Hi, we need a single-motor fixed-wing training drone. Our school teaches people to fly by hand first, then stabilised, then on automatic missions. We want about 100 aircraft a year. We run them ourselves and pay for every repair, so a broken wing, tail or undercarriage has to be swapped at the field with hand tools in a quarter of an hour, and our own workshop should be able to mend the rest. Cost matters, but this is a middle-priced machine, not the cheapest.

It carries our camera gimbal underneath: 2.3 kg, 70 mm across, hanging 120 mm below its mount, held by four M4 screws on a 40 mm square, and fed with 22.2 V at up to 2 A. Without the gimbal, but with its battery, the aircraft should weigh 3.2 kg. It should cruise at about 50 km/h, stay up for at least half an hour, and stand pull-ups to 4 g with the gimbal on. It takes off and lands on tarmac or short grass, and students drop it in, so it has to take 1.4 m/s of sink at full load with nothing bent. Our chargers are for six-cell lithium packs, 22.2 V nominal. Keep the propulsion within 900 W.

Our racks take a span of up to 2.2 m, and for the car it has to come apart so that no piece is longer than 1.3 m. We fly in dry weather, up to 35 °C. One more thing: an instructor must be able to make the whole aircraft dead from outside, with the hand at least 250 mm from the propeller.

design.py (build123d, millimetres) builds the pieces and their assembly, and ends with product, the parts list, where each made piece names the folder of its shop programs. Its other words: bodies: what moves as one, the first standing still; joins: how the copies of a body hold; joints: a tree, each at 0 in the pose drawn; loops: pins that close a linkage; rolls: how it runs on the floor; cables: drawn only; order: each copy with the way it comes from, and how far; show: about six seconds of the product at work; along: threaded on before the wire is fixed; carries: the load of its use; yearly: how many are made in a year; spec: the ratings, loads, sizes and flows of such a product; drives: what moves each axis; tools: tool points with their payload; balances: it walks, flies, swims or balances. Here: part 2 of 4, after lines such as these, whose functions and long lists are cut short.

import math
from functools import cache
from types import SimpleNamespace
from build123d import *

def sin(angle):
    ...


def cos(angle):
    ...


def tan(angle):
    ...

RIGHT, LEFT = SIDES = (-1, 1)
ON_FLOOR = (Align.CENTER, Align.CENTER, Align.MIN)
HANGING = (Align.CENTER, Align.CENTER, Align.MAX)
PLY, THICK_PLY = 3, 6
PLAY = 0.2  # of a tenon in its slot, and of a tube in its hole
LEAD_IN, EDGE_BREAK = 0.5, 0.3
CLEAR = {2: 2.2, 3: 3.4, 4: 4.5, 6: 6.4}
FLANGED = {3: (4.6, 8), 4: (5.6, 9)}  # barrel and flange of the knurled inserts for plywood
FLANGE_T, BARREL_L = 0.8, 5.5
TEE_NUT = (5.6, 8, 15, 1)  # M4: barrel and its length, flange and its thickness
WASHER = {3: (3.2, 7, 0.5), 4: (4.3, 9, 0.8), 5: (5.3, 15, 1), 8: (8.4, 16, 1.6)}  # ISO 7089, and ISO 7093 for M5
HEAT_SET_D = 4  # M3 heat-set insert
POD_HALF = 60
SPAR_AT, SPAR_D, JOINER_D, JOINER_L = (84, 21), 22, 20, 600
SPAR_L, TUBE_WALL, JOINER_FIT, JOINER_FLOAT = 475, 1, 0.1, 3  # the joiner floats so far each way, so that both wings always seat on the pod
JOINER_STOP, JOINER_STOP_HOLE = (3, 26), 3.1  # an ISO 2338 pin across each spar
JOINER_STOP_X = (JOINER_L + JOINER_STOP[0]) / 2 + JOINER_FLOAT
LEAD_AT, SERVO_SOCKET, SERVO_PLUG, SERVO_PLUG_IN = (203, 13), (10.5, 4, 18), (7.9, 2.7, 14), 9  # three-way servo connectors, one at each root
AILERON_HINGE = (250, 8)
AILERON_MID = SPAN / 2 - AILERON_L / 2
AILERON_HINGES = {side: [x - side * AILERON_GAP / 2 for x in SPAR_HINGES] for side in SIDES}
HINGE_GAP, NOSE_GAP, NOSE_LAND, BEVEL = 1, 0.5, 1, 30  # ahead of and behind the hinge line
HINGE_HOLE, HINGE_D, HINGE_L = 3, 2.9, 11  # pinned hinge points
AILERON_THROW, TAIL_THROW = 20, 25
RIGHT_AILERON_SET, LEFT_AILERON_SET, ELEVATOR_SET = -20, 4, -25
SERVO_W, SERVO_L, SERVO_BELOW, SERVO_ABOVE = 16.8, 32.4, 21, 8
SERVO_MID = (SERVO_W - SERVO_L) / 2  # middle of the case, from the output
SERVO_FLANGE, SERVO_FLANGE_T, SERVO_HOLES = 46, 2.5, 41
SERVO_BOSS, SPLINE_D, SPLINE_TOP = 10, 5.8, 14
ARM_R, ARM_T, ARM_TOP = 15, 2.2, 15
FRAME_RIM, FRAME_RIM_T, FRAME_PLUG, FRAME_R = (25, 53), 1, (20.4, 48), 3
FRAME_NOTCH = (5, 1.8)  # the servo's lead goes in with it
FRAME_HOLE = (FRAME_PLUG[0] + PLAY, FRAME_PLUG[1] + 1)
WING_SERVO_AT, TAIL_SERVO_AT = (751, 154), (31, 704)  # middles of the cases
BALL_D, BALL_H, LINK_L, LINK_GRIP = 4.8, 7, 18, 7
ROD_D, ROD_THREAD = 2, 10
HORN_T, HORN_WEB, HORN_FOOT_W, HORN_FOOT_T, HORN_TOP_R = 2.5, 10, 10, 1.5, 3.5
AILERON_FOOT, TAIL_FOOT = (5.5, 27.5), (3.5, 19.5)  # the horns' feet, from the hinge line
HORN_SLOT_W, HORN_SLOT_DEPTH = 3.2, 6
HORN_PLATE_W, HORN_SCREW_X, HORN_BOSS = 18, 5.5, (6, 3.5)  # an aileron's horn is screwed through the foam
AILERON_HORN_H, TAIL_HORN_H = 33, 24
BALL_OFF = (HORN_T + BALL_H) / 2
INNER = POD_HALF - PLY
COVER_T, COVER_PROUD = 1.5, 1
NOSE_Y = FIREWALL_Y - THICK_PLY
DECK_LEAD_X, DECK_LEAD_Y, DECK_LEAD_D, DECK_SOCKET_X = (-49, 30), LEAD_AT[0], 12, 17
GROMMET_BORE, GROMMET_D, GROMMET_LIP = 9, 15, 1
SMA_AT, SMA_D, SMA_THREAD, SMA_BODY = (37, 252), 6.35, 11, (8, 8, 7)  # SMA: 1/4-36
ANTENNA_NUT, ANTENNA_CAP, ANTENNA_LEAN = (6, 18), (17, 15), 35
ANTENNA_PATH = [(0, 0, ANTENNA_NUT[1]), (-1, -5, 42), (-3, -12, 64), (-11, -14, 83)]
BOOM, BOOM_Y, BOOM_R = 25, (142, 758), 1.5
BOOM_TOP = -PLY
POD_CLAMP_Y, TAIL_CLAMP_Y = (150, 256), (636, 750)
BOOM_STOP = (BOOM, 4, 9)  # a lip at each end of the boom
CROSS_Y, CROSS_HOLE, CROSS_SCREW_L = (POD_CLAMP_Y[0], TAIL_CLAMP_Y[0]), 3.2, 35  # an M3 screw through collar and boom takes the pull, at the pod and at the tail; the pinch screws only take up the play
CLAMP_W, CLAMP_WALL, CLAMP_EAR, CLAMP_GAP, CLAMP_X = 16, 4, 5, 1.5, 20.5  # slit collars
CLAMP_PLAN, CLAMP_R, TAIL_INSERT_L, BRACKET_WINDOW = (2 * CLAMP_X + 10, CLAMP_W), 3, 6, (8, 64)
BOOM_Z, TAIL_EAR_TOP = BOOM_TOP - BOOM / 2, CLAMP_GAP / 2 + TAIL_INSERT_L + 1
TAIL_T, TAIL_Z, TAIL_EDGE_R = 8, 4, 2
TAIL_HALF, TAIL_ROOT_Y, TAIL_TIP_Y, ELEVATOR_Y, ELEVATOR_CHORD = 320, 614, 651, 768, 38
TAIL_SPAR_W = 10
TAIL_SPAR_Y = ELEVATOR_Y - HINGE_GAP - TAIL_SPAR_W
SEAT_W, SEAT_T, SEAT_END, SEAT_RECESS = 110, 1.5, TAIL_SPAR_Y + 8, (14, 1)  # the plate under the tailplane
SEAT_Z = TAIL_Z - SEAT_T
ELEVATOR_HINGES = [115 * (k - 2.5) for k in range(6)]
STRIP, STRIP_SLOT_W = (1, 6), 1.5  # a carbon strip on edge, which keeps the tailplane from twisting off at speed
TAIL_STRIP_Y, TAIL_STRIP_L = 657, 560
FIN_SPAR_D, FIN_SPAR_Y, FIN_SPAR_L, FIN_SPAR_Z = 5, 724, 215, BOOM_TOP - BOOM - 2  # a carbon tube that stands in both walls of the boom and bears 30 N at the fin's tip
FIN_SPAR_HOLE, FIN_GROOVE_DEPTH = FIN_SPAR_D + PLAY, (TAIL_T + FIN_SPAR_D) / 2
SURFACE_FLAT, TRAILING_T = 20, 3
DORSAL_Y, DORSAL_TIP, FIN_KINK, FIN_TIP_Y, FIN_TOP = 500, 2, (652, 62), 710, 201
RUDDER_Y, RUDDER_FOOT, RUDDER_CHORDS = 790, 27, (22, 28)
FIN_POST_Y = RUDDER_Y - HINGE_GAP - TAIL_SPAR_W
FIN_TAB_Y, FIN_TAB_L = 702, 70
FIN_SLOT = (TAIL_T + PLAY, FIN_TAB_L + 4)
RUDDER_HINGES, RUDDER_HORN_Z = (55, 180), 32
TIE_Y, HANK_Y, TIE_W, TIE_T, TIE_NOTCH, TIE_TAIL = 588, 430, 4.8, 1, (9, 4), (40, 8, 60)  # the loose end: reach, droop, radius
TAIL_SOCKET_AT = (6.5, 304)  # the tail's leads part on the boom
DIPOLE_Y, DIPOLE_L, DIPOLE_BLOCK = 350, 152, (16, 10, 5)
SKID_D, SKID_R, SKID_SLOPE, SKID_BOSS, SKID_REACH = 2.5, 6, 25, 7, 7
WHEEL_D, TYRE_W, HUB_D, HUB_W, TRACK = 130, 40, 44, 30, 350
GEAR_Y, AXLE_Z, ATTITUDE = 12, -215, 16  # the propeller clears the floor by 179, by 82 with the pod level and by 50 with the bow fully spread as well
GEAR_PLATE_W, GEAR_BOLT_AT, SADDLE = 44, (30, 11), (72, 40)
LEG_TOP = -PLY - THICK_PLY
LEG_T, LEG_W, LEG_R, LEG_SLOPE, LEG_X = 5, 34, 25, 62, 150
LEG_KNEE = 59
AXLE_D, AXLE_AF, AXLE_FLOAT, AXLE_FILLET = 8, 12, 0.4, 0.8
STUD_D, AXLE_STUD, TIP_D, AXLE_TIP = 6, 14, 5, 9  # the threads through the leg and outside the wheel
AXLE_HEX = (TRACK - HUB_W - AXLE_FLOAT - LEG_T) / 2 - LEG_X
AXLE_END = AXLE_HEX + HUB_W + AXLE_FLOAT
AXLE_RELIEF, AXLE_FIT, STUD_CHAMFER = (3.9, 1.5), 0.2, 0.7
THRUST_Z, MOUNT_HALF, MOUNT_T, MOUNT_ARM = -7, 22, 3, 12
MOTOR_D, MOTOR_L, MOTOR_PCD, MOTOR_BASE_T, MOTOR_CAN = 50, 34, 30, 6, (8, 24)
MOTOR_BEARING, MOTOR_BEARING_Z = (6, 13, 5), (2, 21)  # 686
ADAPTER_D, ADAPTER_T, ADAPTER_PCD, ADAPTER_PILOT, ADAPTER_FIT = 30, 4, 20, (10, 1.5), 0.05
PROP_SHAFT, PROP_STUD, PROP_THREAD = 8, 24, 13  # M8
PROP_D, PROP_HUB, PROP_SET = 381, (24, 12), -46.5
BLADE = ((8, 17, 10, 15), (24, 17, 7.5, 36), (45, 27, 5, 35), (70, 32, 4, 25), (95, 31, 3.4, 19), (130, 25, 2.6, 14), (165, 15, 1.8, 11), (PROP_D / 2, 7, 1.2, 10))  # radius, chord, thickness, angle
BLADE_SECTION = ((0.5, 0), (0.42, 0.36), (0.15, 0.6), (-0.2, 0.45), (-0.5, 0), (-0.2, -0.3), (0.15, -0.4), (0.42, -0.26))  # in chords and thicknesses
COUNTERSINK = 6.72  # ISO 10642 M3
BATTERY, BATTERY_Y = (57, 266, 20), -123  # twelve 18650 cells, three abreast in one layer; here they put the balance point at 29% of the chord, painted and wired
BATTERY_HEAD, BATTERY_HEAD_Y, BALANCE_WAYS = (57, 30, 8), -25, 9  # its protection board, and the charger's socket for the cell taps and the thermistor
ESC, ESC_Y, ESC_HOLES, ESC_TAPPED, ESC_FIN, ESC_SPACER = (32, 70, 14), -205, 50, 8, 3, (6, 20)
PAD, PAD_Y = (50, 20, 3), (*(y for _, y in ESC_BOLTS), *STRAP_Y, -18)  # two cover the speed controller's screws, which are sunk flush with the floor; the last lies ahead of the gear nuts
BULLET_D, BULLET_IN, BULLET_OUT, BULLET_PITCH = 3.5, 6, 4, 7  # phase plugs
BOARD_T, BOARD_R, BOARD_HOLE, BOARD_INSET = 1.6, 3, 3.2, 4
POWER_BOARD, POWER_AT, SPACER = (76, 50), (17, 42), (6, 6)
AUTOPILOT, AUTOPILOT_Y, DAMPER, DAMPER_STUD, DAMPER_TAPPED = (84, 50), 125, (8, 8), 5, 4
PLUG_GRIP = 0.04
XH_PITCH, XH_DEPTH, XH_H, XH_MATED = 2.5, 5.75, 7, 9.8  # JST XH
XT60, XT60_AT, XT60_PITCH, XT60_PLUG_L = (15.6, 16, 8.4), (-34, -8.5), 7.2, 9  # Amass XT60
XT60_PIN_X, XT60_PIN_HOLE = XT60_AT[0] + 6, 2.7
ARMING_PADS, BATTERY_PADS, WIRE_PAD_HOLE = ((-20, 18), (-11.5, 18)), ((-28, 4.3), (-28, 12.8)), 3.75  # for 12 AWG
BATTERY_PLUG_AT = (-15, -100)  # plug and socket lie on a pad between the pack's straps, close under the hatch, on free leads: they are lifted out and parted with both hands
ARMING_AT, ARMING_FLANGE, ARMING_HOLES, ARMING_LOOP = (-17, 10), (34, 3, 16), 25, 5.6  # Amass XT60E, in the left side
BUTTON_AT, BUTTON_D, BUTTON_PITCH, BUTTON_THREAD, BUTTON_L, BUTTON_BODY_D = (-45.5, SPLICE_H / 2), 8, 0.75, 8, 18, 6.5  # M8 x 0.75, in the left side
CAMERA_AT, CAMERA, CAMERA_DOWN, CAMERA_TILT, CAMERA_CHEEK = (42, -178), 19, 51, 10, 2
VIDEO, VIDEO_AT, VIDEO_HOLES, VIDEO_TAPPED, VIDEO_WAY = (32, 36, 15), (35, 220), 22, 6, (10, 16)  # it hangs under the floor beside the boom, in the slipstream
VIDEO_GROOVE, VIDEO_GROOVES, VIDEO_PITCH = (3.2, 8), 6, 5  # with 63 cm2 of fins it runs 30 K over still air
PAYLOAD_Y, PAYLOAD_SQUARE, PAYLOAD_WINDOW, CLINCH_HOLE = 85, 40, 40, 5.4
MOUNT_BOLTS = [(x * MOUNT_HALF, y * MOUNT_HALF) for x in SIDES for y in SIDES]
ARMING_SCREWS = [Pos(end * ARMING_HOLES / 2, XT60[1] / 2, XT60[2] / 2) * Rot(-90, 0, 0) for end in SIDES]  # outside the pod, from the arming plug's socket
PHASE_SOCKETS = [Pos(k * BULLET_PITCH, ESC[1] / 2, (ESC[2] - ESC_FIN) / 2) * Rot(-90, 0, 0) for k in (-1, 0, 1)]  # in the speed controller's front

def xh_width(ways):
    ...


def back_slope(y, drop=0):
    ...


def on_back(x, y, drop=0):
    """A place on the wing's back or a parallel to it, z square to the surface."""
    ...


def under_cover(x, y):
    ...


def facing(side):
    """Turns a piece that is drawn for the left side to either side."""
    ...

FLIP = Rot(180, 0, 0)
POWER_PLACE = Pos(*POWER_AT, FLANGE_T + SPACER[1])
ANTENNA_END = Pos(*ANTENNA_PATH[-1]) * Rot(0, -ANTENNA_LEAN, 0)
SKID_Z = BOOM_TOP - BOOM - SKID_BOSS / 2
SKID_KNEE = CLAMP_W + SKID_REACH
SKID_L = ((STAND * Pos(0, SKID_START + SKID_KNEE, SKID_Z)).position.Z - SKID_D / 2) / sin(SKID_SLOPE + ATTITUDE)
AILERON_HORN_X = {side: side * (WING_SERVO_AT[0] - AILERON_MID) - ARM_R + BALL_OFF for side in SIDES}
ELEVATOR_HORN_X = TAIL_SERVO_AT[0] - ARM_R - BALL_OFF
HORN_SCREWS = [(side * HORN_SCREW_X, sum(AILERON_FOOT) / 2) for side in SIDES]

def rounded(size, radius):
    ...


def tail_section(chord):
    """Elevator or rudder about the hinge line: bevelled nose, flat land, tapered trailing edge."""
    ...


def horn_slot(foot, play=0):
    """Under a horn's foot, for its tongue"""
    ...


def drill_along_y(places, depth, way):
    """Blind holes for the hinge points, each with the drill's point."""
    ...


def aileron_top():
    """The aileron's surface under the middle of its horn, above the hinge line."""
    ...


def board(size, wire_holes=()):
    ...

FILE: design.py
def make_power_board():
    """Current shunt, voltage divider, and the fused 6 V and 5 V regulators"""
    pins = [(XT60_PIN_X, XT60_AT[1] + pole * XT60_PITCH / 2) for pole in SIDES]
    return board(POWER_BOARD, [(pins, XT60_PIN_HOLE), (ARMING_PADS + BATTERY_PADS, WIRE_PAD_HOLE)])


def make_autopilot():
    """168 MHz controller, inertial sensor, barometer, memory card and USB with its TVS array; the compass is in the satellite receiver, away from the servos' supply"""
    return board(AUTOPILOT)


# ---------------------------------------------------------------- boom fittings and tail

def collar(top, bottom, ear_top):
    """Round the boom's axis, with walls of these thicknesses; a screw through its left ears draws the slit shut"""
    bore, under_ear = BOOM + PLAY, -CLAMP_GAP / 2 - CLAMP_EAR
    with BuildPart() as clamp:
        with BuildSketch(Plane.XZ) as section:
            with Locations((0, (top - bottom) / 2)):
                Rectangle(bore + 2 * CLAMP_WALL, BOOM + top + bottom)
            fillet(section.vertices().group_by(Axis.Y)[0], CLAMP_WALL)
            RectangleRounded(bore, bore, BOOM_R - LEAD_IN, mode=Mode.SUBTRACT)
        extrude(amount=CLAMP_W / 2, both=True)
        chamfer([edge for face in clamp.faces().filter_by(Axis.Y) for edge in face.inner_wires()[0].edges()], LEAD_IN)
        with BuildSketch(Plane.XY.offset(under_ear)):
            RectangleRounded(*CLAMP_PLAN, CLAMP_R)
            split(bisect_by=Plane.YZ.offset(bore / 2 + CLAMP_WALL))
        extrude(amount=ear_top - under_ear)
        Box(CLAMP_PLAN[0], CLAMP_W, CLAMP_GAP, align=(Align.MIN, Align.CENTER, Align.CENTER), mode=Mode.SUBTRACT)
        with Locations((CLAMP_X, 0)):
            Hole(CLEAR[3] / 2)
    return clamp.part


def make_boom_collar():
    """Let into the floor and bonded under a doubler, whose inserts locate it and take its two screws."""
    top = BOOM / 2 + PLY
    with BuildPart() as clamp:
        add(collar(PLY, CLAMP_WALL, top))
        with BuildSketch(Plane.XY.offset(top)):
            RectangleRounded(*CLAMP_PLAN, CLAMP_R)
            split(bisect_by=Plane.YZ.offset(-(BOOM + PLAY) / 2 - CLAMP_WALL), keep=Keep.BOTTOM)
        extrude(amount=-PLY - CLAMP_EAR)
        with Locations((0, 0, top)), GridLocations(2 * CLAMP_X, 0, 2, 1):
            CounterBoreHole(CLEAR[3] / 2, (FLANGED[3][0] + PLAY) / 2, PLY)
    return clamp.part


def cross_hole(top):
    """Up through a collar: room for the cross screw, and over the boom for its insert"""
    with BuildPart() as hole:
        Cylinder(CLEAR[3] / 2, BOOM, align=HANGING)
        Cylinder((FLANGED[3][0] + PLAY) / 2, BOOM / 2 + top, align=ON_FLOOR)
    return hole.part


def make_front_collar():
    """The boom is pushed home against its lip, and the cross screw keeps it there."""
    with BuildPart() as clamp:
        add(make_boom_collar())
        add(cross_hole(PLY), mode=Mode.SUBTRACT)
        with Locations((0, -CLAMP_W / 2, -BOOM / 2 - CLAMP_WALL)):
            Box(*BOOM_STOP, align=(Align.CENTER, Align.MAX, Align.MIN))
    return clamp.part


def make_tail_skid():
    """A hairpin of spring wire; both legs are bonded into the tail bracket"""
    way = Vector(0, cos(SKID_SLOPE), -sin(SKID_SLOPE))
    knee, across = Vector(0, SKID_KNEE, 0), Vector(SKID_R, 0, 0)
    heel = knee + way * (SKID_L - SKID_R)
    with BuildPart() as skid:
        with BuildLine() as path:
            for side in SIDES:
                FilletPolyline(across * side, knee + across * side, heel + across * side, radius=SKID_R)
            ThreePointArc(heel - across, heel + way * SKID_R, heel + across)
        with BuildSketch(Plane(-across, z_dir=(0, 1, 0))):
            Circle(SKID_D / 2)
        sweep(path=path.wire())
    return skid.part


def make_tail_bracket():
    """Pushed onto the boom as far as its lip, pinned by the cross screw and clamped by two slit collars; it carries the tailplane's seat and takes the fin's spar and the skid."""
    front, rear = TAIL_CLAMP_Y
    height = SEAT_Z - BOOM_TOP
    with BuildPart() as bracket:
        with BuildSketch(Plane.XY.offset(SEAT_Z - BOOM_Z)):
            with Locations((0, (front + rear) / 2)):
                Rectangle(BOOM - 2 * CLAMP_WALL, rear - front - CLAMP_W)
            with Locations((0, FIN_SPAR_Y)):
                Circle(FIN_SPAR_HOLE / 2, mode=Mode.SUBTRACT)
            with Locations((0, (front + FIN_SPAR_Y) / 2)):
                RectangleRounded(*BRACKET_WINDOW, CLAMP_R, mode=Mode.SUBTRACT)
        extrude(amount=PLAY / 2 - height)
        for y, bottom in ((front, CLAMP_WALL), (rear, SKID_BOSS)):
            with Locations((0, y)):
                add(collar(height, bottom, TAIL_EAR_TOP))
            with Locations((CLAMP_X, y, TAIL_EAR_TOP)):
                Hole(HEAT_SET_D / 2, TAIL_INSERT_L)
        with Locations((0, CROSS_Y[1])):
            add(cross_hole(height), mode=Mode.SUBTRACT)
        with Locations((0, rear + CLAMP_W / 2, SEAT_Z - BOOM_Z)):
            Box(*BOOM_STOP[:2], BOOM_STOP[2] + PLY, align=(Align.CENTER, Align.MIN, Align.MAX))
        with Locations(*[Pos(side * SKID_R, rear, SKID_Z - BOOM_Z) * Rot(90, 0, 0) for side in SIDES]):
            Cylinder((SKID_D + PLAY) / 2, CLAMP_W, mode=Mode.SUBTRACT)
    return bracket.part


def make_tail_seat():
    """Bonded under the tailplane, its carbon strip and its spar, it takes their load into the bracket; the cross screw and the fin's spar locate it."""
    with BuildPart() as seat:
        with BuildSketch():
            with Locations((0, (TAIL_ROOT_Y + SEAT_END) / 2)):
                RectangleRounded(SEAT_W, SEAT_END - TAIL_ROOT_Y, FRAME_R)
            with Locations(*[(side * TAIL_SERVO_AT[0], TAIL_SERVO_AT[1]) for side in SIDES]):
                RectangleRounded(*FRAME_HOLE, FRAME_R, mode=Mode.SUBTRACT)
            for y, d in ((CROSS_Y[1], FLANGED[3][0]), (FIN_SPAR_Y, FIN_SPAR_HOLE)):
                with Locations((0, y)):
                    Circle(d / 2, mode=Mode.SUBTRACT)
        extrude(amount=SEAT_T)
    return seat.part


def tailplane_outline():
    half = [(TAIL_HALF, TAIL_SPAR_Y), (TAIL_HALF, TAIL_TIP_Y), (TAIL_T, TAIL_ROOT_Y)]
    return [(-x, y) for x, y in half] + half[::-1]


def make_tailplane():
    with BuildPart() as plane:
        with BuildSketch():
            Polygon(*tailplane_outline(), align=None)
        extrude(amount=TAIL_T)
        fillet([e for e in plane.edges() if e.center().Y < TAIL_TIP_Y and abs(e.tangent_at(0).Z) < 0.5], TAIL_EDGE_R)
        with BuildSketch():
            with Locations(*[(side * TAIL_SERVO_AT[0], TAIL_SERVO_AT[1]) for side in SIDES]):
                RectangleRounded(*FRAME_HOLE, FRAME_R)
            with Locations((0, FIN_TAB_Y)):
                RectangleRounded(*FIN_SLOT, TAIL_EDGE_R)
        extrude(amount=TAIL_T, mode=Mode.SUBTRACT)
        with BuildSketch():
            with Locations((0, TAIL_STRIP_Y)):
                SlotCenterToCenter(TAIL_STRIP_L, STRIP_SLOT_W)
        extrude(amount=STRIP[1], mode=Mode.SUBTRACT)
        with Locations((0, CROSS_Y[1])):
            Cylinder(SEAT_RECESS[0] / 2, SEAT_RECESS[1], align=ON_FLOOR, mode=Mode.SUBTRACT)
    return plane.part


def hinge_spar(start, end, hinges):
    """A spruce strip along x, drilled for the hinge points"""
    with BuildPart() as spar:
        with Locations(((start + end) / 2, 0)):
            Box(end - start, TAIL_SPAR_W, TAIL_T)
        with Locations(*[Pos(x, 0) * Rot(90, 0, 0) for x in hinges]):
            Cylinder(HINGE_HOLE / 2, TAIL_SPAR_W, mode=Mode.SUBTRACT)
    return spar.part


def make_tail_spar():
    return hinge_spar(-TAIL_HALF, TAIL_HALF, ELEVATOR_HINGES)


def make_fin_post():
    return hinge_spar(RUDDER_FOOT, FIN_TOP, RUDDER_HINGES)


def fin_outline():
    """Anticlockwise from the top of the post; the first four points bound the leading edge and the tip."""
    deck, tab = TAIL_Z + TAIL_T, TAIL_Z
    return [(FIN_POST_Y, FIN_TOP), (FIN_TIP_Y, FIN_TOP), FIN_KINK, (DORSAL_Y, BOOM_TOP + DORSAL_TIP), (DORSAL_Y, BOOM_TOP),
            (TIE_Y - TIE_NOTCH[0] / 2, BOOM_TOP), (TIE_Y - TIE_NOTCH[0] / 2, BOOM_TOP + TIE_NOTCH[1]), (TIE_Y + TIE_NOTCH[0] / 2, BOOM_TOP + TIE_NOTCH[1]), (TIE_Y + TIE_NOTCH[0] / 2, BOOM_TOP),
            (TAIL_ROOT_Y - PLAY, BOOM_TOP), (TAIL_ROOT_Y - PLAY, deck), (FIN_TAB_Y - FIN_TAB_L / 2, deck), (FIN_TAB_Y - FIN_TAB_L / 2, tab), (FIN_TAB_Y + FIN_TAB_L / 2, tab),
            (FIN_TAB_Y + FIN_TAB_L / 2, deck), (ELEVATOR_Y - 2 * HINGE_GAP, deck), (FIN_POST_Y, RUDDER_FOOT)]


def fin_groove():
    """Takes the spar, and is filled flush with glue before painting"""
    with BuildSketch() as sketch:
        with Locations((FIN_SPAR_Y, FIN_SPAR_Z + FIN_SPAR_L / 2)):
            SlotCenterToCenter(FIN_SPAR_L, FIN_SPAR_HOLE, rotation=90)
    return sketch.sketch


def make_fin():
    with BuildPart() as fin:
        with BuildSketch() as outline:
            Polygon(*fin_outline(), align=None)
            fillet(outline.vertices().sort_by_distance((*FIN_KINK, 0))[0], TAIL_T)
        extrude(amount=TAIL_T)
        with BuildSketch(Plane.XY.offset(TAIL_T)):
            add(fin_groove())
        extrude(amount=-FIN_GROOVE_DEPTH, mode=Mode.SUBTRACT)
    return fin.part


def elevator_wedge():
    """The tapered part of the elevator's section, about the hinge line."""
    return [(SURFACE_FLAT, -TAIL_T / 2), (ELEVATOR_CHORD, -TRAILING_T / 2), (ELEVATOR_CHORD, TRAILING_T / 2), (SURFACE_FLAT, TAIL_T / 2)]


def make_elevator_edge():
    """Of foam, which keeps the tail light; paint covers its joint with the spruce"""
    with BuildPart() as edge:
        with BuildSketch(Plane.YZ):
            Polygon(*elevator_wedge(), align=None)
        extrude(amount=TAIL_HALF, both=True)
    return edge.part


def make_elevator():
    """Its spruce front half takes horn and hinges, and carries the torque to the tips."""
    with BuildPart() as blade:
        extrude(Plane.YZ * tail_section(ELEVATOR_CHORD), TAIL_HALF, both=True)
        add(make_elevator_edge(), mode=Mode.SUBTRACT)
        extrude(Pos(ELEVATOR_HORN_X, 0, TAIL_T / 2 - HORN_SLOT_DEPTH) * horn_slot(TAIL_FOOT), HORN_SLOT_DEPTH, mode=Mode.SUBTRACT)
        add(drill_along_y([(x, NOSE_GAP, 0) for x in ELEVATOR_HINGES], HINGE_L, 1), mode=Mode.SUBTRACT)
    return blade.part


def rudder_outline():
    return [(RUDDER_FOOT, NOSE_GAP), (FIN_TOP, NOSE_GAP), (FIN_TOP, RUDDER_CHORDS[1]), (RUDDER_FOOT, RUDDER_CHORDS[0])]


def make_rudder():
    with BuildPart() as blade:
        extrude(Plane.YZ * tail_section(RUDDER_CHORDS[1]), FIN_TOP, dir=(1, 0, 0))
        with BuildSketch():
            Polygon(*rudder_outline(), align=None)
        extrude(amount=TAIL_T, both=True, mode=Mode.INTERSECT)
        extrude(Pos(RUDDER_HORN_Z, 0, TAIL_T / 2 - HORN_SLOT_DEPTH) * horn_slot(TAIL_FOOT), HORN_SLOT_DEPTH, mode=Mode.SUBTRACT)
        add(drill_along_y([(x, NOSE_GAP, 0) for x in RUDDER_HINGES], HINGE_L, 1), mode=Mode.SUBTRACT)
    return blade.part


# ---------------------------------------------------------------- control linkages

def make_servo_frame():
    """Bonded into the tailplane, and in the wing between two ribs; the servo's flange is screwed onto it. The origin is the middle of the rim's underside."""
    with BuildPart() as frame:
        extrude(rounded(FRAME_RIM, FRAME_R), FRAME_RIM_T)
        extrude(rounded(FRAME_PLUG, FRAME_R), -TAIL_T)
        chamfer(frame.edges().group_by(Axis.Z)[0], LEAD_IN)
        Box(SERVO_W + 2 * PLAY, SERVO_L + 2 * PLAY, 3 * TAIL_T, mode=Mode.SUBTRACT)
        with Locations((0, -SERVO_L / 2 - PLAY)):
            Box(FRAME_NOTCH[0], 2 * FRAME_NOTCH[1], 3 * TAIL_T, mode=Mode.SUBTRACT)
        with GridLocations(0, SERVO_HOLES, 1, 2):
            Hole(1.7 / 2)  # pilots of the 2.2 tapping screws
    return frame.part


def horn(height, foot, foot_w, surface, slope):
    """Its eye stands over the hinge line; foot and tongue are bonded to the control surface."""
    front, heel, rear = [(y, surface - (y - sum(foot) / 2) * tan(slope)) for y in (foot[0], foot[0] + HORN_WEB, foot[1])]
    with BuildPart() as lever:
        with BuildSketch(Plane.YZ):
            Polygon(front, rear, (rear[0], rear[1] + HORN_FOOT_T), (front[0], front[1] + HORN_FOOT_T), align=None)
        extrude(amount=foot_w / 2, both=True)
        with BuildSketch(Plane.YZ):
            Polygon(front, heel, (heel[0], heel[1] + HORN_FOOT_T), (HORN_TOP_R, height), (-HORN_TOP_R, height), (front[0], front[1] + HORN_FOOT_T), align=None)
            with Locations((0, height)):
                Circle(HORN_TOP_R)
                Circle(CLEAR[2] / 2, mode=Mode.SUBTRACT)
        extrude(amount=HORN_T / 2, both=True)
        with BuildSketch(Plane.XY.offset(surface - HORN_SLOT_DEPTH + LEAD_IN)):
            add(horn_slot(foot, PLAY))
        extrude(until=Until.NEXT)
        chamfer(lever.edges().group_by(Axis.Z)[0], EDGE_BREAK)
    return lever.part


def make_aileron_horn():
    with BuildPart() as lever:
        add(horn(AILERON_HORN_H, AILERON_FOOT, HORN_PLATE_W, aileron_top(), back_slope(AILERON_HINGE[0] + sum(AILERON_FOOT) / 2)))
        with BuildSketch(Plane.XY.offset(aileron_top() + HORN_BOSS[1])):
            with Locations(*HORN_SCREWS):
                Circle(HORN_BOSS[0] / 2)
        extrude(until=Until.NEXT, dir=(0, 0, -1))
        with Locations(*HORN_SCREWS):
            Hole(CLEAR[2] / 2)
    return lever.part


def make_horn_plate():
    """Lies under an aileron and takes the nuts of its horn"""
    with BuildPart() as plate:
        with BuildSketch():
            with Locations((0, sum(AILERON_FOOT) / 2)):
                RectangleRounded(HORN_PLATE_W, AILERON_FOOT[1] - AILERON_FOOT[0], FRAME_R)
            with Locations(*HORN_SCREWS):
                Circle(CLEAR[2] / 2, mode=Mode.SUBTRACT)
        extrude(amount=COVER_T)
    return plate.part


def make_tail_horn():
    return horn(TAIL_HORN_H, TAIL_FOOT, HORN_FOOT_W, TAIL_T / 2, 0)


def linkage(frame, reach, hinge, horn_x, face, horn_h, throw, angle, twist):
    """Places of one servo drive: frame on the skin, one ball at reach on the arm, one on that face of the horn, the surface set to angle."""
    servo = frame * Pos(0, -SERVO_MID, FRAME_RIM_T)
    ball_z, eye = ARM_TOP + BALL_H / 2, Pos(horn_x + face * BALL_OFF, 0, horn_h)
    length = ((hinge * eye).position - (servo * Pos(reach, 0, ball_z)).position).length

    def arm_angle(deflection):
        to = (servo.inverse() * hinge * Rot(deflection, 0, 0) * eye).position - Vector(0, 0, ball_z)
        swing = math.acos((to.length ** 2 + reach ** 2 - length ** 2) / (2 * reach * math.hypot(to.X, to.Y)))
        return math.degrees(math.atan2(to.Y, to.X) - swing)

    surface, arm = hinge * Rot(angle, 0, 0), servo * Rot(0, 0, arm_angle(angle))
    balls = [arm * Pos(reach, 0, ball_z), surface * eye * Rot(0, 90 * face, 0)]
    along = (balls[1].position - balls[0].position).normalized()
    across = along.cross(Plane(servo).z_dir)
    rod = Plane(balls[0].position, across, across.cross(along)).location
    rod_l = round(length - 2 * (LINK_L - LINK_GRIP))
    return SimpleNamespace(
        frame=frame, servo=servo, arm=arm, hinge=hinge, surface=surface, horn=surface * Pos(horn_x, 0), balls=balls, angle=angle, throw=throw, rod_l=rod_l,
        links=[rod, rod * Pos(0, length) * Rot(0, 0, 180) * Rot(0, twist, 0)], rod=rod * Pos(0, (length - rod_l) / 2) * Rot(-90, 0, 0),
        nuts=[ball * Pos(0, 0, -BALL_H / 2 - under) * FLIP for ball, under in zip(balls, (ARM_T, HORN_T))], ratio=horn_h / ARM_R)


RUDDER_AXIS = Plane((0, RUDDER_Y, 0), x_dir=(0, 0, 1), z_dir=(-1, 0, 0)).location
ELEVATOR_AXIS = Pos(0, ELEVATOR_Y, TAIL_Z + TAIL_T / 2)
DRIVES = {
    **{name: linkage(on_back(side * WING_SERVO_AT[0], WING_SERVO_AT[1]), -ARM_R, Pos(side * AILERON_MID, *AILERON_HINGE), AILERON_HORN_X[side], -1,
                     AILERON_HORN_H, AILERON_THROW, angle, 90)
       for name, side, angle in (("right aileron", RIGHT, RIGHT_AILERON_SET), ("left aileron", LEFT, LEFT_AILERON_SET))},
    "elevator": linkage(Pos(TAIL_SERVO_AT[0], TAIL_SERVO_AT[1], TAIL_Z + TAIL_T), -ARM_R, ELEVATOR_AXIS, ELEVATOR_HORN_X, 1, TAIL_HORN_H, TAIL_THROW, ELEVATOR_SET, 90),
    "rudder": linkage(Pos(-TAIL_SERVO_AT[0], TAIL_SERVO_AT[1], TAIL_Z + TAIL_T), ARM_R, RUDDER_AXIS, RUDDER_HORN_Z, 1, TAIL_HORN_H, TAIL_THROW, 0, 0)}
HINGES = [(name, x) for name, places in zip(DRIVES, (*AILERON_HINGES.values(), ELEVATOR_HINGES, RUDDER_HINGES)) for x in places]


def pushrod(drive):
    """Threaded M2 at both ends."""
    with BuildPart() as rod:
        Cylinder(ROD_D / 2, DRIVES[drive].rod_l, align=ON_FLOOR)
    return rod.part


def make_aileron_rod():
    return pushrod("left aileron")


def make_elevator_rod():
    return pushrod("elevator")


def make_rudder_rod():
    return pushrod("rudder")


# ---------------------------------------------------------------- undercarriage and motor fittings

LEG_DROP = (LEG_X - LEG_KNEE) * tan(LEG_SLOPE)
LEG_AXLE = AXLE_Z - LEG_TOP


def saddle():
    """The bow's middle is widened for its four screws"""
    flat = LEG_KNEE - (LEG_R + LEG_T / 2) * tan(LEG_SLOPE / 2) - LEAD_IN
    half = [(flat, -LEG_W / 2), (flat, LEG_W / 2), (SADDLE[0] / 2, SADDLE[1] / 2), (-SADDLE[0] / 2, SADDLE[1] / 2)]
    with BuildSketch() as sketch:
        Polygon(*half, *[(-x, -y) for x, y in half], align=None)
    return sketch.sketch


def make_leg_bow():
    """Both legs, bent from one strip. The origin lies on the pod's centre line, on top of the saddle."""
    knee, ankle, half = tan(LEG_SLOPE / 2) * LEG_T / 2, tan(45 - LEG_SLOPE / 2) * LEG_T / 2, LEG_T / 2
    outer = [(0, 0), (LEG_KNEE + knee, 0), (LEG_X + half, -half - LEG_DROP + ankle), (LEG_X + half, LEG_AXLE)]
    inner = [(0, -LEG_T), (LEG_KNEE - knee, -LEG_T), (LEG_X - half, -half - LEG_DROP - ankle), (LEG_X - half, LEG_AXLE)]
    with BuildPart() as bow:
        with BuildSketch(Plane.XZ):
            with BuildLine():
                FilletPolyline(*outer, radius=LEG_R + LEG_T)
                FilletPolyline(*inner, radius=LEG_R)
                Line(outer[0], inner[0])
                Line(outer[-1], inner[-1])
            make_face()
        extrude(amount=LEG_W / 2, both=True)
        with Locations(Pos(LEG_X, 0, LEG_AXLE) * Rot(0, 90, 0)):
            Cylinder(LEG_W / 2, LEG_T)
            Cylinder(CLEAR[STUD_D] / 2, LEG_T, mode=Mode.SUBTRACT)
        mirror(about=Plane.YZ)
        extrude(saddle(), -LEG_T)
        with GridLocations(2 * GEAR_BOLT_AT[0], 2 * GEAR_BOLT_AT[1], 2, 2):
            Hole(CLEAR[4] / 2, LEG_T)
    return bow.part


def make_axle():
    """From hexagon bar: an M6 stud through the leg, the wheel's journal with a fillet at its root, and an M5 stud for its locknut"""
    journal, (relief_d, relief_w) = (AXLE_D - AXLE_FIT) / 2, AXLE_RELIEF
    stud, nut, tip = STUD_D / 2, TIP_D / 2, AXLE_END + AXLE_TIP
    with BuildPart() as axle:
        with BuildSketch(Plane.XZ):
            Polygon((0, -AXLE_STUD), (stud - STUD_CHAMFER, -AXLE_STUD), (stud, STUD_CHAMFER - AXLE_STUD), (stud, AXLE_HEX), (journal, AXLE_HEX), (journal, AXLE_END - EDGE_BREAK),
                    (journal - EDGE_BREAK, AXLE_END), (relief_d / 2, AXLE_END), (relief_d / 2, AXLE_END + relief_w), (nut, AXLE_END + relief_w), (nut, tip - STUD_CHAMFER),
                    (nut - STUD_CHAMFER, tip), (0, tip), align=None)
        revolve(axis=Axis.Z)
        with BuildSketch():
            RegularPolygon(AXLE_AF / 2, 6, major_radius=False)
        extrude(amount=AXLE_HEX)
        fillet(axle.edges().filter_by(GeomType.CIRCLE).filter_by_position(Axis.Z, AXLE_HEX - PLAY, AXLE_HEX + PLAY), AXLE_FILLET)
    return axle.part


def make_cross_mount():
    """The motor is screwed to it from behind, at z = 0."""
    with BuildPart() as mount:
        with BuildSketch() as outline:
            for angle in (45, 135):
                SlotCenterToCenter(2 * math.hypot(MOUNT_HALF, MOUNT_HALF), MOUNT_ARM, rotation=angle)
            fillet([v for v in outline.vertices() if math.hypot(v.X, v.Y) < MOUNT_ARM], MOUNT_ARM / 2)
            Circle(MOUNT_ARM / 3, mode=Mode.SUBTRACT)
            with Locations(*MOUNT_BOLTS):
                Circle(CLEAR[4] / 2, mode=Mode.SUBTRACT)
        extrude(amount=MOUNT_T)
        with Locations(FLIP), PolarLocations(MOTOR_PCD / 2, 4, 45):
            CounterSinkHole(CLEAR[3] / 2, COUNTERSINK / 2, counter_sink_angle=90)
    return mount.part


def make_prop_adapter():
    """Piloted in the motor's bell and screwed to it; the propeller is clamped on its M8 stud."""
    pilot, shaft, tip = (ADAPTER_PILOT[0] - ADAPTER_FIT) / 2, PROP_SHAFT / 2, ADAPTER_T + PROP_STUD
    with BuildPart() as adapter:
        with BuildSketch(Plane.XZ):
            Polygon((0, -ADAPTER_PILOT[1]), (pilot - EDGE_BREAK, -ADAPTER_PILOT[1]), (pilot, EDGE_BREAK - ADAPTER_PILOT[1]), (pilot, 0), (ADAPTER_D / 2, 0), (ADAPTER_D / 2, ADAPTER_T - EDGE_BREAK),
                    (ADAPTER_D / 2 - EDGE_BREAK, ADAPTER_T), (shaft, ADAPTER_T), (shaft, tip - 1), (shaft - 1, tip), (0, tip), align=None)
        revolve(axis=Axis.Z)
        with Locations((0, 0, ADAPTER_T)), PolarLocations(ADAPTER_PCD / 2, 4):
            CounterSinkHole(CLEAR[3] / 2, COUNTERSINK / 2, counter_sink_angle=90)
    return adapter.part


# ---------------------------------------------------------------- bought parts

def turned(*profile):
    """A solid of revolution about z through points (radius, z)."""
    with BuildPart() as part:
        with BuildSketch(Plane.XZ):
            Polygon(*profile, align=None)
        revolve(axis=Axis.Z)
    return part.part


def ring(bore, outside, start, end):
    return turned((bore / 2, start), (outside / 2, start), (outside / 2, end), (bore / 2, end))


def make_tube(d, length, wall=TUBE_WALL):
    return turned((d / 2 - wall, 0), (d / 2 - EDGE_BREAK, 0), (d / 2, EDGE_BREAK), (d / 2, length - EDGE_BREAK), (d / 2 - EDGE_BREAK, length), (d / 2 - wall, length))


def make_main_spar():
    """The hole for the joiner's stop is drilled by hand, on the neutral axis; no glue comes into the joiner's seat"""
    with BuildPart() as spar:
        add(make_tube(SPAR_D, SPAR_L))
        with Locations(Pos(0, 0, JOINER_STOP_X - POD_HALF) * Rot(0, 90, 0)):
            Hole(JOINER_STOP_HOLE / 2)
    return spar.part


def make_joiner_stop():
    """ISO 2338"""
    with BuildPart() as pin:
        Cylinder(JOINER_STOP[0] / 2, JOINER_STOP[1], align=ON_FLOOR)
        chamfer(pin.edges().filter_by(GeomType.CIRCLE), EDGE_BREAK)
    return pin.part


def make_strip(length):
    with BuildPart() as strip:
        Box(length, *STRIP, align=ON_FLOOR)
    return strip.part

def make_boom():
    """The holes for the cross screws and the fin's spar are drilled by hand, with collar and bracket as the jig"""
    with BuildPart() as boom:
        with BuildSketch():
            RectangleRounded(BOOM, BOOM, BOOM_R)
            offset(amount=-TUBE_WALL, mode=Mode.SUBTRACT)
        extrude(amount=BOOM_Y[1] - BOOM_Y[0])
        for y, d in (*((y, CROSS_HOLE) for y in CROSS_Y), (FIN_SPAR_Y, FIN_SPAR_HOLE)):
            with Locations(Pos(0, 0, BOOM_Y[1] - y) * Rot(90, 0, 0)):
                Hole(d / 2)
    return boom.part


def screw(d, length, head, key, top):
    with BuildPart() as part:
        add(turned((0, -length), (0.38 * d, -length), (d / 2, 0.12 * d - length), *head, (0, top)))
        with BuildSketch(Plane.XY.offset(top)):
            RegularPolygon(key / 2, 6, major_radius=False)
        extrude(amount=-0.4 * d, mode=Mode.SUBTRACT)
    return part.part


@cache
def make_cap_screw(d, length):
    """ISO 4762"""
    head, key = {2: (3.8, 1.5), 3: (5.5, 2.5), 4: (7, 3)}[d]
    return screw(d, length, [(d / 2, 0), (head / 2, 0), (head / 2, 0.9 * d), (head / 2 - 0.1 * d, d)], key, d)


@cache
def make_button_screw(d, length):
    """ISO 7380"""
    head, key, top = {2.5: 4.7, 3: 5.7, 4: 7.6}[d], {2.5: 1.5, 3: 2, 4: 2.5}[d], 0.55 * d
    return screw(d, length, [(d / 2, 0), (head / 2, 0), (head / 2, 0.15 * top), (0.42 * head, 0.6 * top), (0.24 * head, top)], key, top)


@cache
def make_countersunk_screw(length):
    """ISO 10642 M3"""
    return screw(3, length, [(1.5, 1.5 - COUNTERSINK / 2), (COUNTERSINK / 2, 0)], 2, 0)


def make_tapping_screw(d=2.2, length=9.5):
    with BuildPart() as part:
        add(turned((0, -length), (0.2, -length), (d / 2, 0.8 * d - length), (d / 2, 0), (2.1, 0), (2.1, 1), (1.4, 1.8), (0, 1.8)))
        with Locations((0, 0, 1.8)):
            for turn in (0, 90):
                Box(2.2, 0.5, 2, rotation=(0, 0, turn), mode=Mode.SUBTRACT)
    return part.part


@cache
def make_nut(d, collar=0, panel=None):
    """ISO 4032, with the collar of a nylon insert ISO 10511, or a panel nut of these flats and this height"""
    flats, height = panel or {2: (4, 1.6), 3: (5.5, 2.4), 4: (7, 3.2), 5: (8, 4.7), 6: (10, 5.2), 8: (13, 6.8)}[d]
    with BuildPart() as nut:
        with BuildSketch():
            RegularPolygon(flats / 2, 6, major_radius=False)
        extrude(amount=height)
        if collar:
            Cylinder(0.46 * flats, height + collar, align=ON_FLOOR)
        Hole(d / 2)
    return nut.part


@cache
def make_washer(d):
    return ring(*WASHER[d][:2], 0, WASHER[d][2])


@cache
def make_flanged_insert(d):
    """Its flange bears on the far side of the wood; the barrel is drawn at the hole's size, without its knurl"""
    barrel, flange = FLANGED[d]
    return turned((d / 2, -BARREL_L), (barrel / 2 - EDGE_BREAK, -BARREL_L), (barrel / 2, EDGE_BREAK - BARREL_L), (barrel / 2, 0), (flange / 2, 0), (flange / 2, FLANGE_T), (d / 2, FLANGE_T))


def make_tee_nut():
    """Its prongs aren't drawn"""
    barrel, length, flange, thickness = TEE_NUT
    return turned((2, -length), (barrel / 2 - EDGE_BREAK, -length), (barrel / 2, EDGE_BREAK - length), (barrel / 2, 0), (flange / 2, 0), (flange / 2, thickness), (2, thickness))


def make_damper():
    """A stud below and a tapped cup above, with only gel between them; all are one piece"""
    (d, height), cup = DAMPER, DAMPER[1] - DAMPER_TAPPED
    return turned((0, -DAMPER_STUD), (1.5 - EDGE_BREAK, -DAMPER_STUD), (1.5, EDGE_BREAK - DAMPER_STUD), (1.5, 0), (d / 2, 0), (d / 2, height), (1.5, height), (1.5, cup), (0, cup))


@cache
def make_heat_set_insert(length):
    return ring(3, HEAT_SET_D, -length, 0)


def make_clinch_nut():
    return turned((2, -0.9), (CLINCH_HOLE / 2, -0.9), (CLINCH_HOLE / 2, 0), (3.95, 0), (3.95, 2), (2, 2))


def make_hinge_fork():
    """The fixed half of a hinge point, with its pin along x."""
    with BuildPart() as fork:
        Cylinder(HINGE_D / 2, HINGE_L, rotation=(90, 0, 0), align=ON_FLOOR)
        chamfer(fork.edges().sort_by(Axis.Y)[0], LEAD_IN)
        with BuildSketch(Plane.YZ):
            Circle(1.05)
        extrude(amount=1, both=True)
        Box(1, 2 * HINGE_D - 2.6, 2 * HINGE_D, mode=Mode.SUBTRACT)
        Cylinder(0.45, 2, rotation=(0, 90, 0))
    return fork.part


def make_hinge_tongue():
    with BuildPart() as tongue:
        with Locations((0, HINGE_D / 2)):
            Cylinder(HINGE_D / 2, HINGE_L - HINGE_D / 2, rotation=(-90, 0, 0), align=ON_FLOOR)
        chamfer(tongue.edges().sort_by(Axis.Y)[-1], LEAD_IN)
        with BuildSketch(Plane.YZ):
            Circle(1.05)
            Rectangle(HINGE_D, 1.6, align=(Align.MIN, Align.CENTER))
            Circle(0.5, mode=Mode.SUBTRACT)
        extrude(amount=0.45, both=True)
    return tongue.part


def make_servo_case():
    """The origin lies on the output's axis, under the flange; motor, gears, potentiometer and driver are inside."""
    with BuildPart() as case:
        extrude(Pos(0, SERVO_MID, -SERVO_BELOW) * rounded((SERVO_W, SERVO_L), 1), SERVO_BELOW + SERVO_ABOVE)
        chamfer(case.edges().group_by(Axis.Z)[0] + case.edges().group_by(Axis.Z)[-1], 0.8)
        with BuildSketch():
            with Locations((0, SERVO_MID)):
                RectangleRounded(SERVO_W, SERVO_FLANGE, 1)
                with GridLocations(0, SERVO_HOLES, 1, 2):
                    Circle(1.2, mode=Mode.SUBTRACT)
        extrude(amount=SERVO_FLANGE_T)
        Cylinder(6.5, SERVO_BOSS, align=ON_FLOOR)
        with Locations((0, SERVO_MID)):
            Cylinder(4, SERVO_BOSS - 1, align=ON_FLOOR)
        with Locations((0, 0, SERVO_BOSS)):
            Hole((SPLINE_D + 0.1) / 2, SERVO_BOSS)
    return case.part


def spline():
    """24 teeth."""
    with BuildSketch() as sketch:
        Polygon(*[((SPLINE_D / 2 - 0.3 * (k % 2)) * cos(7.5 * k), (SPLINE_D / 2 - 0.3 * (k % 2)) * sin(7.5 * k)) for k in range(48)], align=None)
    return sketch.sketch


def make_servo_output():
    with BuildPart() as shaft:
        Cylinder(SPLINE_D / 2, SERVO_BOSS + 0.2, align=ON_FLOOR)
        extrude(Pos(0, 0, SERVO_BOSS) * spline(), SPLINE_TOP - SERVO_BOSS)
        with Locations((0, 0, SPLINE_TOP)):
            Hole(2.5 / 2, 7)
    return shaft.part


def make_servo_arm():
    with BuildPart() as arm:
        with BuildSketch(Plane.XY.offset(ARM_TOP)):
            SlotCenterToCenter(2 * ARM_R, 5.5)
            with Locations(*[(side * r, 0) for side in SIDES for r in (ARM_R, ARM_R - 4, ARM_R - 8)]):
                Circle(1, mode=Mode.SUBTRACT)
        extrude(amount=-ARM_T)
        with Locations((0, 0, ARM_TOP)):
            Cylinder(4.5, ARM_TOP - SERVO_BOSS - 0.5, align=HANGING)
            Hole(2.7 / 2)
        extrude(Pos(0, 0, SERVO_BOSS) * spline(), SPLINE_TOP - SERVO_BOSS, mode=Mode.SUBTRACT)
    return arm.part


def make_link_ball():
    with BuildPart() as ball:
        Sphere(BALL_D / 2)
        Cylinder(1.5, BALL_H)
        Hole(1)
    return ball.part


def make_link_socket():
    """The eye lies round the origin, the tapped shank along y."""
    with BuildPart() as link:
        Cylinder(3.8, 2.4)
        Box(3, 6, 2.4, align=(Align.CENTER, Align.MIN, Align.CENTER))
        with Locations(Pos(0, LINK_L) * Rot(90, 0, 0)):
            Cylinder(2, LINK_L - 5.5, align=ON_FLOOR)
            Cylinder(ROD_D / 2, LINK_GRIP + 2, align=ON_FLOOR, mode=Mode.SUBTRACT)
        Sphere((BALL_D + 0.08) / 2, mode=Mode.SUBTRACT)
    return link.part


def make_tyre():
    with BuildPart() as tyre:
        with BuildSketch(Plane.XZ) as section:
            with Locations((HUB_D / 2, 0)):
                Rectangle((WHEEL_D - HUB_D) / 2, TYRE_W, align=(Align.MIN, Align.CENTER))
            fillet(section.vertices().group_by(Axis.X)[-1], TYRE_W / 2 - 1)
            fillet(section.vertices().group_by(Axis.X)[0], 10)
        revolve(axis=Axis.Z)
    return tyre.part


def make_wheel_hub():
    with BuildPart() as hub:
        Cylinder(HUB_D / 2, HUB_W)
        for side in SIDES:
            with BuildSketch(Plane.XY.offset(side * HUB_W / 2)):
                Circle(HUB_D / 2 - 2.5)
                Circle(AXLE_D, mode=Mode.SUBTRACT)
                for angle in (0, 60, 120):
                    Rectangle(HUB_D, 2.5, rotation=angle, mode=Mode.SUBTRACT)
            extrude(amount=-side * HUB_W / 3, mode=Mode.SUBTRACT)
        Hole(AXLE_D / 2)
        chamfer(hub.edges().filter_by(GeomType.CIRCLE).group_by(SortBy.RADIUS)[0], AXLE_FILLET)
    return hub.part


def make_motor_base():
    """With the tube that carries the stator and both bearings."""
    bore, seat, width = MOTOR_BEARING
    rear, front = MOTOR_BEARING_Z
    with BuildPart() as base:
        add(turned((seat / 2, 0), (MOTOR_D / 2 - 3, 0), (MOTOR_D / 2, MOTOR_BASE_T - 2), (MOTOR_D / 2, MOTOR_BASE_T), (8.5, MOTOR_BASE_T), (8.5, front + width), (seat / 2, front + width),
                   (seat / 2, front), (seat / 2 - 1, front), (seat / 2 - 1, rear + width), (seat / 2, rear + width)))
        with PolarLocations(MOTOR_PCD / 2, 4, 45):
            Hole(1.5)
        with BuildSketch():
            with PolarLocations(17, 3, 0, 270):
                SlotOverall(13, 7, rotation=90)
        extrude(amount=MOTOR_BASE_T, mode=Mode.SUBTRACT)
    return base.part


def make_motor_stator():
    """Twelve wound teeth; laminations and copper are one piece"""
    start, end = MOTOR_CAN
    with BuildPart() as stator:
        add(ring(17, 23, start + 1, end - 1))
        with Locations((0, 0, (start + end) / 2)), PolarLocations(15, 12):
            Box(8, 5.4, end - start + 2)
        with BuildSketch(Plane.XY.offset(start + 1)):
            Circle(20.5)
            Circle(19, mode=Mode.SUBTRACT)
            with PolarLocations(20, 12, 15):
                Rectangle(4, 1.6, mode=Mode.SUBTRACT)
        extrude(amount=end - start - 2)
    return stator.part


def make_motor_can():
    """The steel ring and its fourteen magnets are one piece"""
    start, end = MOTOR_CAN
    with BuildPart() as can:
        with BuildSketch(Plane.XY.offset(start)):
            Circle(MOTOR_D / 2)
            Circle(21, mode=Mode.SUBTRACT)
            with PolarLocations(21, 14):
                Rectangle(4, 2, mode=Mode.SUBTRACT)
        extrude(amount=end - start)
    return can.part


def make_motor_bell():
    """The steel shaft and its retaining collar are one piece with the bell"""
    shaft, rim = MOTOR_BEARING[0] / 2, MOTOR_CAN[1]
    rear, front = MOTOR_BEARING_Z[0], MOTOR_BEARING_Z[1] + MOTOR_BEARING[2]
    with BuildPart() as bell:
        add(turned((0, rear - 1), (shaft + 1, rear - 1), (shaft + 1, rear), (shaft, rear), (shaft, front), (shaft + 1, front), (shaft + 1, front + 2), (MOTOR_D / 2 - 5, front + 2),
                   (MOTOR_D / 2 - 2, rim + 2), (MOTOR_D / 2 - 2, rim), (MOTOR_D / 2, rim), (MOTOR_D / 2, rim + 5), (ADAPTER_D / 2 + 1, MOTOR_L), (ADAPTER_PILOT[0] / 2, MOTOR_L),
                   (ADAPTER_PILOT[0] / 2, MOTOR_L - 2), (0, MOTOR_L - 2)))
        with Locations((0, 0, MOTOR_L)):
            with PolarLocations(ADAPTER_PCD / 2, 4):
                Hole(1.5, MOTOR_L - rim)
            with PolarLocations(19, 8, 22.5):
                Hole(3.5, MOTOR_L - rim)
    return bell.part


def make_propeller():
    """15 x 8 in; it turns clockwise as seen from behind."""
    hub_d, hub_t = PROP_HUB
    with BuildPart() as blade:
        for radius, chord, thickness, angle in BLADE:
            points = [Vector(u * chord, v * thickness).rotate(Axis.Z, angle) + Vector(0, hub_t / 2) for u, v in BLADE_SECTION]
            with BuildSketch(Plane.YZ.offset(radius)):
                with BuildLine():
                    Spline(*points[:5])
                    Spline(*points[4:], points[0])
                make_face()
        loft()
    with BuildPart() as prop:
        Cylinder(hub_d / 2, hub_t, align=ON_FLOOR)
        with PolarLocations(0, 2):
            add(blade.part)
        Cylinder(ADAPTER_D / 2 + 1, hub_t, align=HANGING, mode=Mode.SUBTRACT)
        Hole((PROP_SHAFT + 0.1) / 2)
    return prop.part


def make_box(size, radius=1):
    """A wrapped or cased unit, standing on z = 0."""
    with BuildPart() as unit:
        Box(*size, align=ON_FLOOR)
        fillet(unit.edges(), radius)
    return unit.part


def make_battery():
    with BuildPart() as pack:
        add(make_box(BATTERY, 3))
        with Locations((0, BATTERY_HEAD_Y - BATTERY_Y)):
            add(make_box((*BATTERY_HEAD[:2], BATTERY[2] + BATTERY_HEAD[2]), 2))
            with Locations((0, 0, BATTERY[2] + BATTERY_HEAD[2])):
                Box(xh_width(BALANCE_WAYS), XH_DEPTH, XH_H - 2, align=HANGING, mode=Mode.SUBTRACT)
    return pack.part


def make_speed_controller():
    """Its tapped base is at z = 0, its fins hang below the chin, in the slipstream."""
    with BuildPart() as unit:
        add(make_box(ESC))
        with Locations((0, 0, ESC[2])), GridLocations(4, 0, 7, 1):
            Box(2.4, ESC[1], ESC_FIN, align=HANGING, mode=Mode.SUBTRACT)
        with GridLocations(0, ESC_HOLES, 1, 2):
            Hole(1.5, ESC_TAPPED)
        with Locations(*PHASE_SOCKETS):
            Hole(BULLET_D / 2, BULLET_IN + LEAD_IN)
    return unit.part


def make_video_transmitter():
    """Its case is its heat sink. The tapped base is at z = 0, where its leads come out."""
    with BuildPart() as unit:
        add(make_box(VIDEO))
        with Locations((0, 0, VIDEO[2])), GridLocations(VIDEO_PITCH, 0, VIDEO_GROOVES, 1):
            Box(VIDEO_GROOVE[0], VIDEO[1], VIDEO_GROOVE[1], align=HANGING, mode=Mode.SUBTRACT)
        with GridLocations(VIDEO_HOLES, 0, 2, 1):
            Cylinder(1.5, VIDEO_TAPPED, align=ON_FLOOR, mode=Mode.SUBTRACT)
    return unit.part


def make_phase_plug():
    pin = (BULLET_D + PLUG_GRIP) / 2
    return turned((0, -BULLET_IN), (pin - LEAD_IN, -BULLET_IN), (pin, LEAD_IN - BULLET_IN), (pin, 0), (2.4, 0), (2.4, BULLET_OUT), (0, BULLET_OUT))


def servo_plug_section(grip=0):
    """Two chamfers key it."""
    with BuildSketch() as sketch:
        Rectangle(SERVO_PLUG[0] + grip, SERVO_PLUG[1] + grip)
        chamfer(sketch.vertices().group_by(Axis.Y)[-1], 0.8)
    return sketch.sketch


def make_servo_socket():
    with BuildPart() as socket:
        Box(*SERVO_SOCKET, align=ON_FLOOR)
        extrude(Pos(0, 0, SERVO_SOCKET[2]) * servo_plug_section(), SERVO_PLUG_IN, dir=(0, 0, -1), mode=Mode.SUBTRACT)
    return socket.part


def make_servo_plug():
    with BuildPart() as plug:
        extrude(Pos(0, 0, SERVO_SOCKET[2] - SERVO_PLUG_IN) * servo_plug_section(PLUG_GRIP), SERVO_PLUG[2], dir=(0, 0, 1))
    return plug.part


def make_grommet():
    bore, groove, lip, top = GROMMET_BORE / 2, DECK_LEAD_D / 2, GROMMET_D / 2, COVER_T + GROMMET_LIP
    return turned((bore, -GROMMET_LIP), (lip - LEAD_IN, -GROMMET_LIP), (lip, 0), (groove, 0), (groove, COVER_T), (lip, COVER_T), (lip - LEAD_IN, top), (bore, top))


def make_band(width, height, radius, thickness, breadth):
    """A strap or cable tie round a rectangle that stands on z = 0; it is drawn as a closed ring"""
    with BuildPart() as band:
        with BuildSketch(Plane.XZ):
            with Locations((0, height / 2)):
                RectangleRounded(width + 2 * thickness, height + 2 * thickness, radius + thickness)
                RectangleRounded(width, height, radius, mode=Mode.SUBTRACT)
        extrude(amount=breadth / 2, both=True)
    return band.part


def make_cable_tie(room, loose_end=False):
    """Its head lies on the boom's upper right corner."""
    head = Vector(-BOOM / 2 + 3, BOOM + room + TIE_T)
    reach, droop, radius = TIE_TAIL
    with BuildPart() as tie:
        add(make_band(BOOM, BOOM + room, 1, TIE_T, TIE_W))
        with Locations((head.X, 0, head.Y - TIE_T / 2)):
            Box(6, TIE_W + 2, 4, align=ON_FLOOR)
        if loose_end:
            with BuildSketch(Plane.XZ):
                with BuildLine():
                    lower, upper = [RadiusArc(head + (-reach, lift - droop), head + (0, lift), radius) for lift in (TIE_T, 2 * TIE_T)]
                    for end in (0, 1):
                        Line(lower @ end, upper @ end)
                make_face()
            extrude(amount=TIE_W / 2, both=True)
    return tie.part


def make_xh_socket(ways):
    """JST XH, upright; the slot in its wall keys the plug. Its pins aren't drawn"""
    width = xh_width(ways)
    with BuildPart() as socket:
        Box(width, XH_DEPTH, XH_H, align=ON_FLOOR)
        with Locations((0, 0, 2)):
            Box(width - 1.6, XH_DEPTH - 1.6, XH_H, align=ON_FLOOR, mode=Mode.SUBTRACT)
            Box(1.6, XH_DEPTH, XH_H, align=(Align.CENTER, Align.MIN, Align.MIN), mode=Mode.SUBTRACT)
    return socket.part


def make_xh_plug(ways):
    width = xh_width(ways)
    with BuildPart() as plug:
        with Locations((0, 0, 2)):
            Box(width - 1.6 + PLUG_GRIP, XH_DEPTH - 1.6 + PLUG_GRIP, XH_MATED - 2, align=ON_FLOOR)
            Box(1.5, XH_DEPTH / 2, XH_MATED - 2, align=(Align.CENTER, Align.MIN, Align.MIN))
    return plug.part


def xt60_nose(grip=0):
    """The minus side is pointed, so that it can't be plugged in reversed."""
    with BuildSketch(Plane.XZ) as sketch:
        with Locations((0, XT60[2] / 2)):
            Rectangle(XT60[0] - 2 + grip, XT60[2] - 2 + grip)
        chamfer(sketch.vertices().group_by(Axis.X)[0], 2)
    return sketch.sketch


def make_xt60_socket():
    with BuildPart() as socket:
        Box(*XT60, align=ON_FLOOR)
        extrude(xt60_nose(), XT60[1] / 2, dir=(0, 1, 0), mode=Mode.SUBTRACT)
    return socket.part


def make_xt60_plug():
    with BuildPart() as plug:
        with Locations((0, (XT60[1] + XT60_PLUG_L) / 2)):
            Box(XT60[0], XT60_PLUG_L, XT60[2], align=ON_FLOOR)
        extrude(xt60_nose(PLUG_GRIP), XT60[1] / 2, dir=(0, 1, 0))
    return plug.part


def make_arming_socket():
    """Its flange, with two nuts moulded in, bears inside the pod's side."""
    with BuildPart() as socket:
        with Locations((0, XT60[1] / 2 - PLY, XT60[2] / 2)):
            Box(*ARMING_FLANGE, align=(Align.CENTER, Align.MAX, Align.CENTER))
        fillet(socket.edges().filter_by(Axis.Y), 4)
        with Locations(*ARMING_SCREWS):
            Hole(1.5)
        Box(*XT60, align=ON_FLOOR, mode=Mode.SUBTRACT)
        add(make_xt60_socket())
    return socket.part


def make_arming_plug():
    """A loop of 12 AWG joins its pins and is its handle."""
    with BuildPart() as plug:
        add(make_xt60_plug())
        with Locations((0, XT60[1] / 2 + XT60_PLUG_L, XT60[2] / 2)):
            Torus(ARMING_LOOP, 2)
    return plug.part


def make_safety_button():
    return turned((0, -4), (2.5, -4), (2.5, -1.5), (5.5, -1.5), (5.5, 0), (BUTTON_D / 2, 0), (BUTTON_D / 2, BUTTON_THREAD), (BUTTON_BODY_D / 2, BUTTON_THREAD), (BUTTON_BODY_D / 2, BUTTON_L), (0, BUTTON_L))


def make_camera():
    with BuildPart() as camera:
        Box(CAMERA, CAMERA - 1, CAMERA)
        fillet(camera.edges().filter_by(Axis.Y), 2)
        Cylinder(7, CAMERA, rotation=(90, 0, 0), align=ON_FLOOR)
        with Locations(*[Pos(side * CAMERA / 2, 0) * Rot(0, 90, 0) for side in SIDES]):
            Hole(1, 4.5)
    return camera.part


def make_sma_jack():
    """Right-angle bulkhead jack; its shoulder bears under the bracket at z = 0."""
    with BuildPart() as jack:
        Box(*SMA_BODY, align=HANGING)
        Cylinder(SMA_D / 2, SMA_THREAD, align=ON_FLOOR)
    return jack.part


def make_antenna_stalk():
    """Semi-rigid coaxial cable on an SMA coupling nut."""
    start, end = ANTENNA_NUT
    with BuildPart() as stalk:
        with BuildLine() as path:
            Spline(*ANTENNA_PATH, tangents=((0, 0, 1), Plane(ANTENNA_END).z_dir))
        with BuildSketch(Plane.XY.offset(end)):
            Circle(2.2)
        sweep(path=path.line)
        add(turned((SMA_D / 2, start), (4, start), (4, end - 3), (2.6, end), (0, end), (0, SMA_THREAD), (SMA_D / 2, SMA_THREAD)))
    return stalk.part


def make_antenna_cap():
    with BuildPart() as cap:
        Cylinder(ANTENNA_CAP[0] / 2, ANTENNA_CAP[1], align=ON_FLOOR)
        fillet(cap.edges().filter_by(GeomType.CIRCLE), 3)
    return cap.part


def make_dipole():
    with BuildPart() as dipole:
        add(make_box(DIPOLE_BLOCK))
        with Locations(Pos(0, 0, DIPOLE_BLOCK[2] / 2) * Rot(0, 90, 0)):
            Cylinder(1.4, DIPOLE_L)
            with Locations(*[(0, 0, end * (DIPOLE_L / 2 - 4)) for end in SIDES]):
                Cylinder(2, 8)
    return dipole.part


# ---------------------------------------------------------------- places

def upright(x):
    """For a plate drawn in side view, with its underside at x."""
    return Plane.YZ.offset(x).location


def across(y):
    """For a plate drawn in front view, with its rear face at y."""
    return Plane.XZ.offset(-y).location


def both_sides(inner, thickness=PLY):
    return [upright(-inner - thickness), upright(inner)]


def port(board_place, ways, x, y, turn):
    return board_place * Pos(x, y, BOARD_T) * Rot(0, 0, turn)


MOUNT_PLACE = across(NOSE_Y) * Pos(0, THRUST_Z)
MOTOR_PLACE = MOUNT_PLACE * Pos(0, 0, MOUNT_T)
ROTOR_PLACE = MOTOR_PLACE * Rot(0, 0, PROP_SET)
ADAPTER_PLACE = ROTOR_PLACE * Pos(0, 0, MOTOR_L)
PROP_PLACE = ADAPTER_PLACE * Pos(0, 0, ADAPTER_T)
AXLE_PLACES = [Pos(0, GEAR_Y, AXLE_Z) * facing(side) * Pos(LEG_X + LEG_T / 2, 0) * Rot(0, 90, 0) for side in SIDES]
WHEEL_PLACES = [place * Pos(0, 0, (AXLE_HEX + AXLE_END) / 2) for place in AXLE_PLACES]
ESC_PLACE = Pos(0, ESC_Y, -PLY - ESC_SPACER[1]) * FLIP
ROOT_PORTS = [facing(side) * upright(INNER) * Pos(side * LEAD_AT[0], LEAD_AT[1]) for side in SIDES]
DECK_PORT = under_cover(DECK_SOCKET_X, DECK_LEAD_Y) * Pos(0, 0, COVER_T + SERVO_SOCKET[1] / 2) * facing(RIGHT) * upright(0)
TAIL_PORTS = [Pos(side * TAIL_SOCKET_AT[0], TAIL_SOCKET_AT[1], BOOM_TOP + SERVO_SOCKET[1] / 2) * Rot(0, 0, 90) * upright(0) for side in SIDES]
SERVO_PORTS = [*ROOT_PORTS, DECK_PORT, *TAIL_PORTS]
AUTOPILOT_PLACE = Pos(0, AUTOPILOT_Y, PLY + DAMPER[1])
CONTROLLER_PORT = POWER_PLACE * Pos(*XT60_AT, BOARD_T + XT60[2]) * Rot(0, 0, -90) * FLIP  # its pointed side lies over the board's minus pad
BATTERY_TOP = PAD[2] + BATTERY[2]
BATTERY_PORT = Pos(*BATTERY_PLUG_AT, BATTERY_TOP + PAD[2]) * Rot(0, 0, -90)
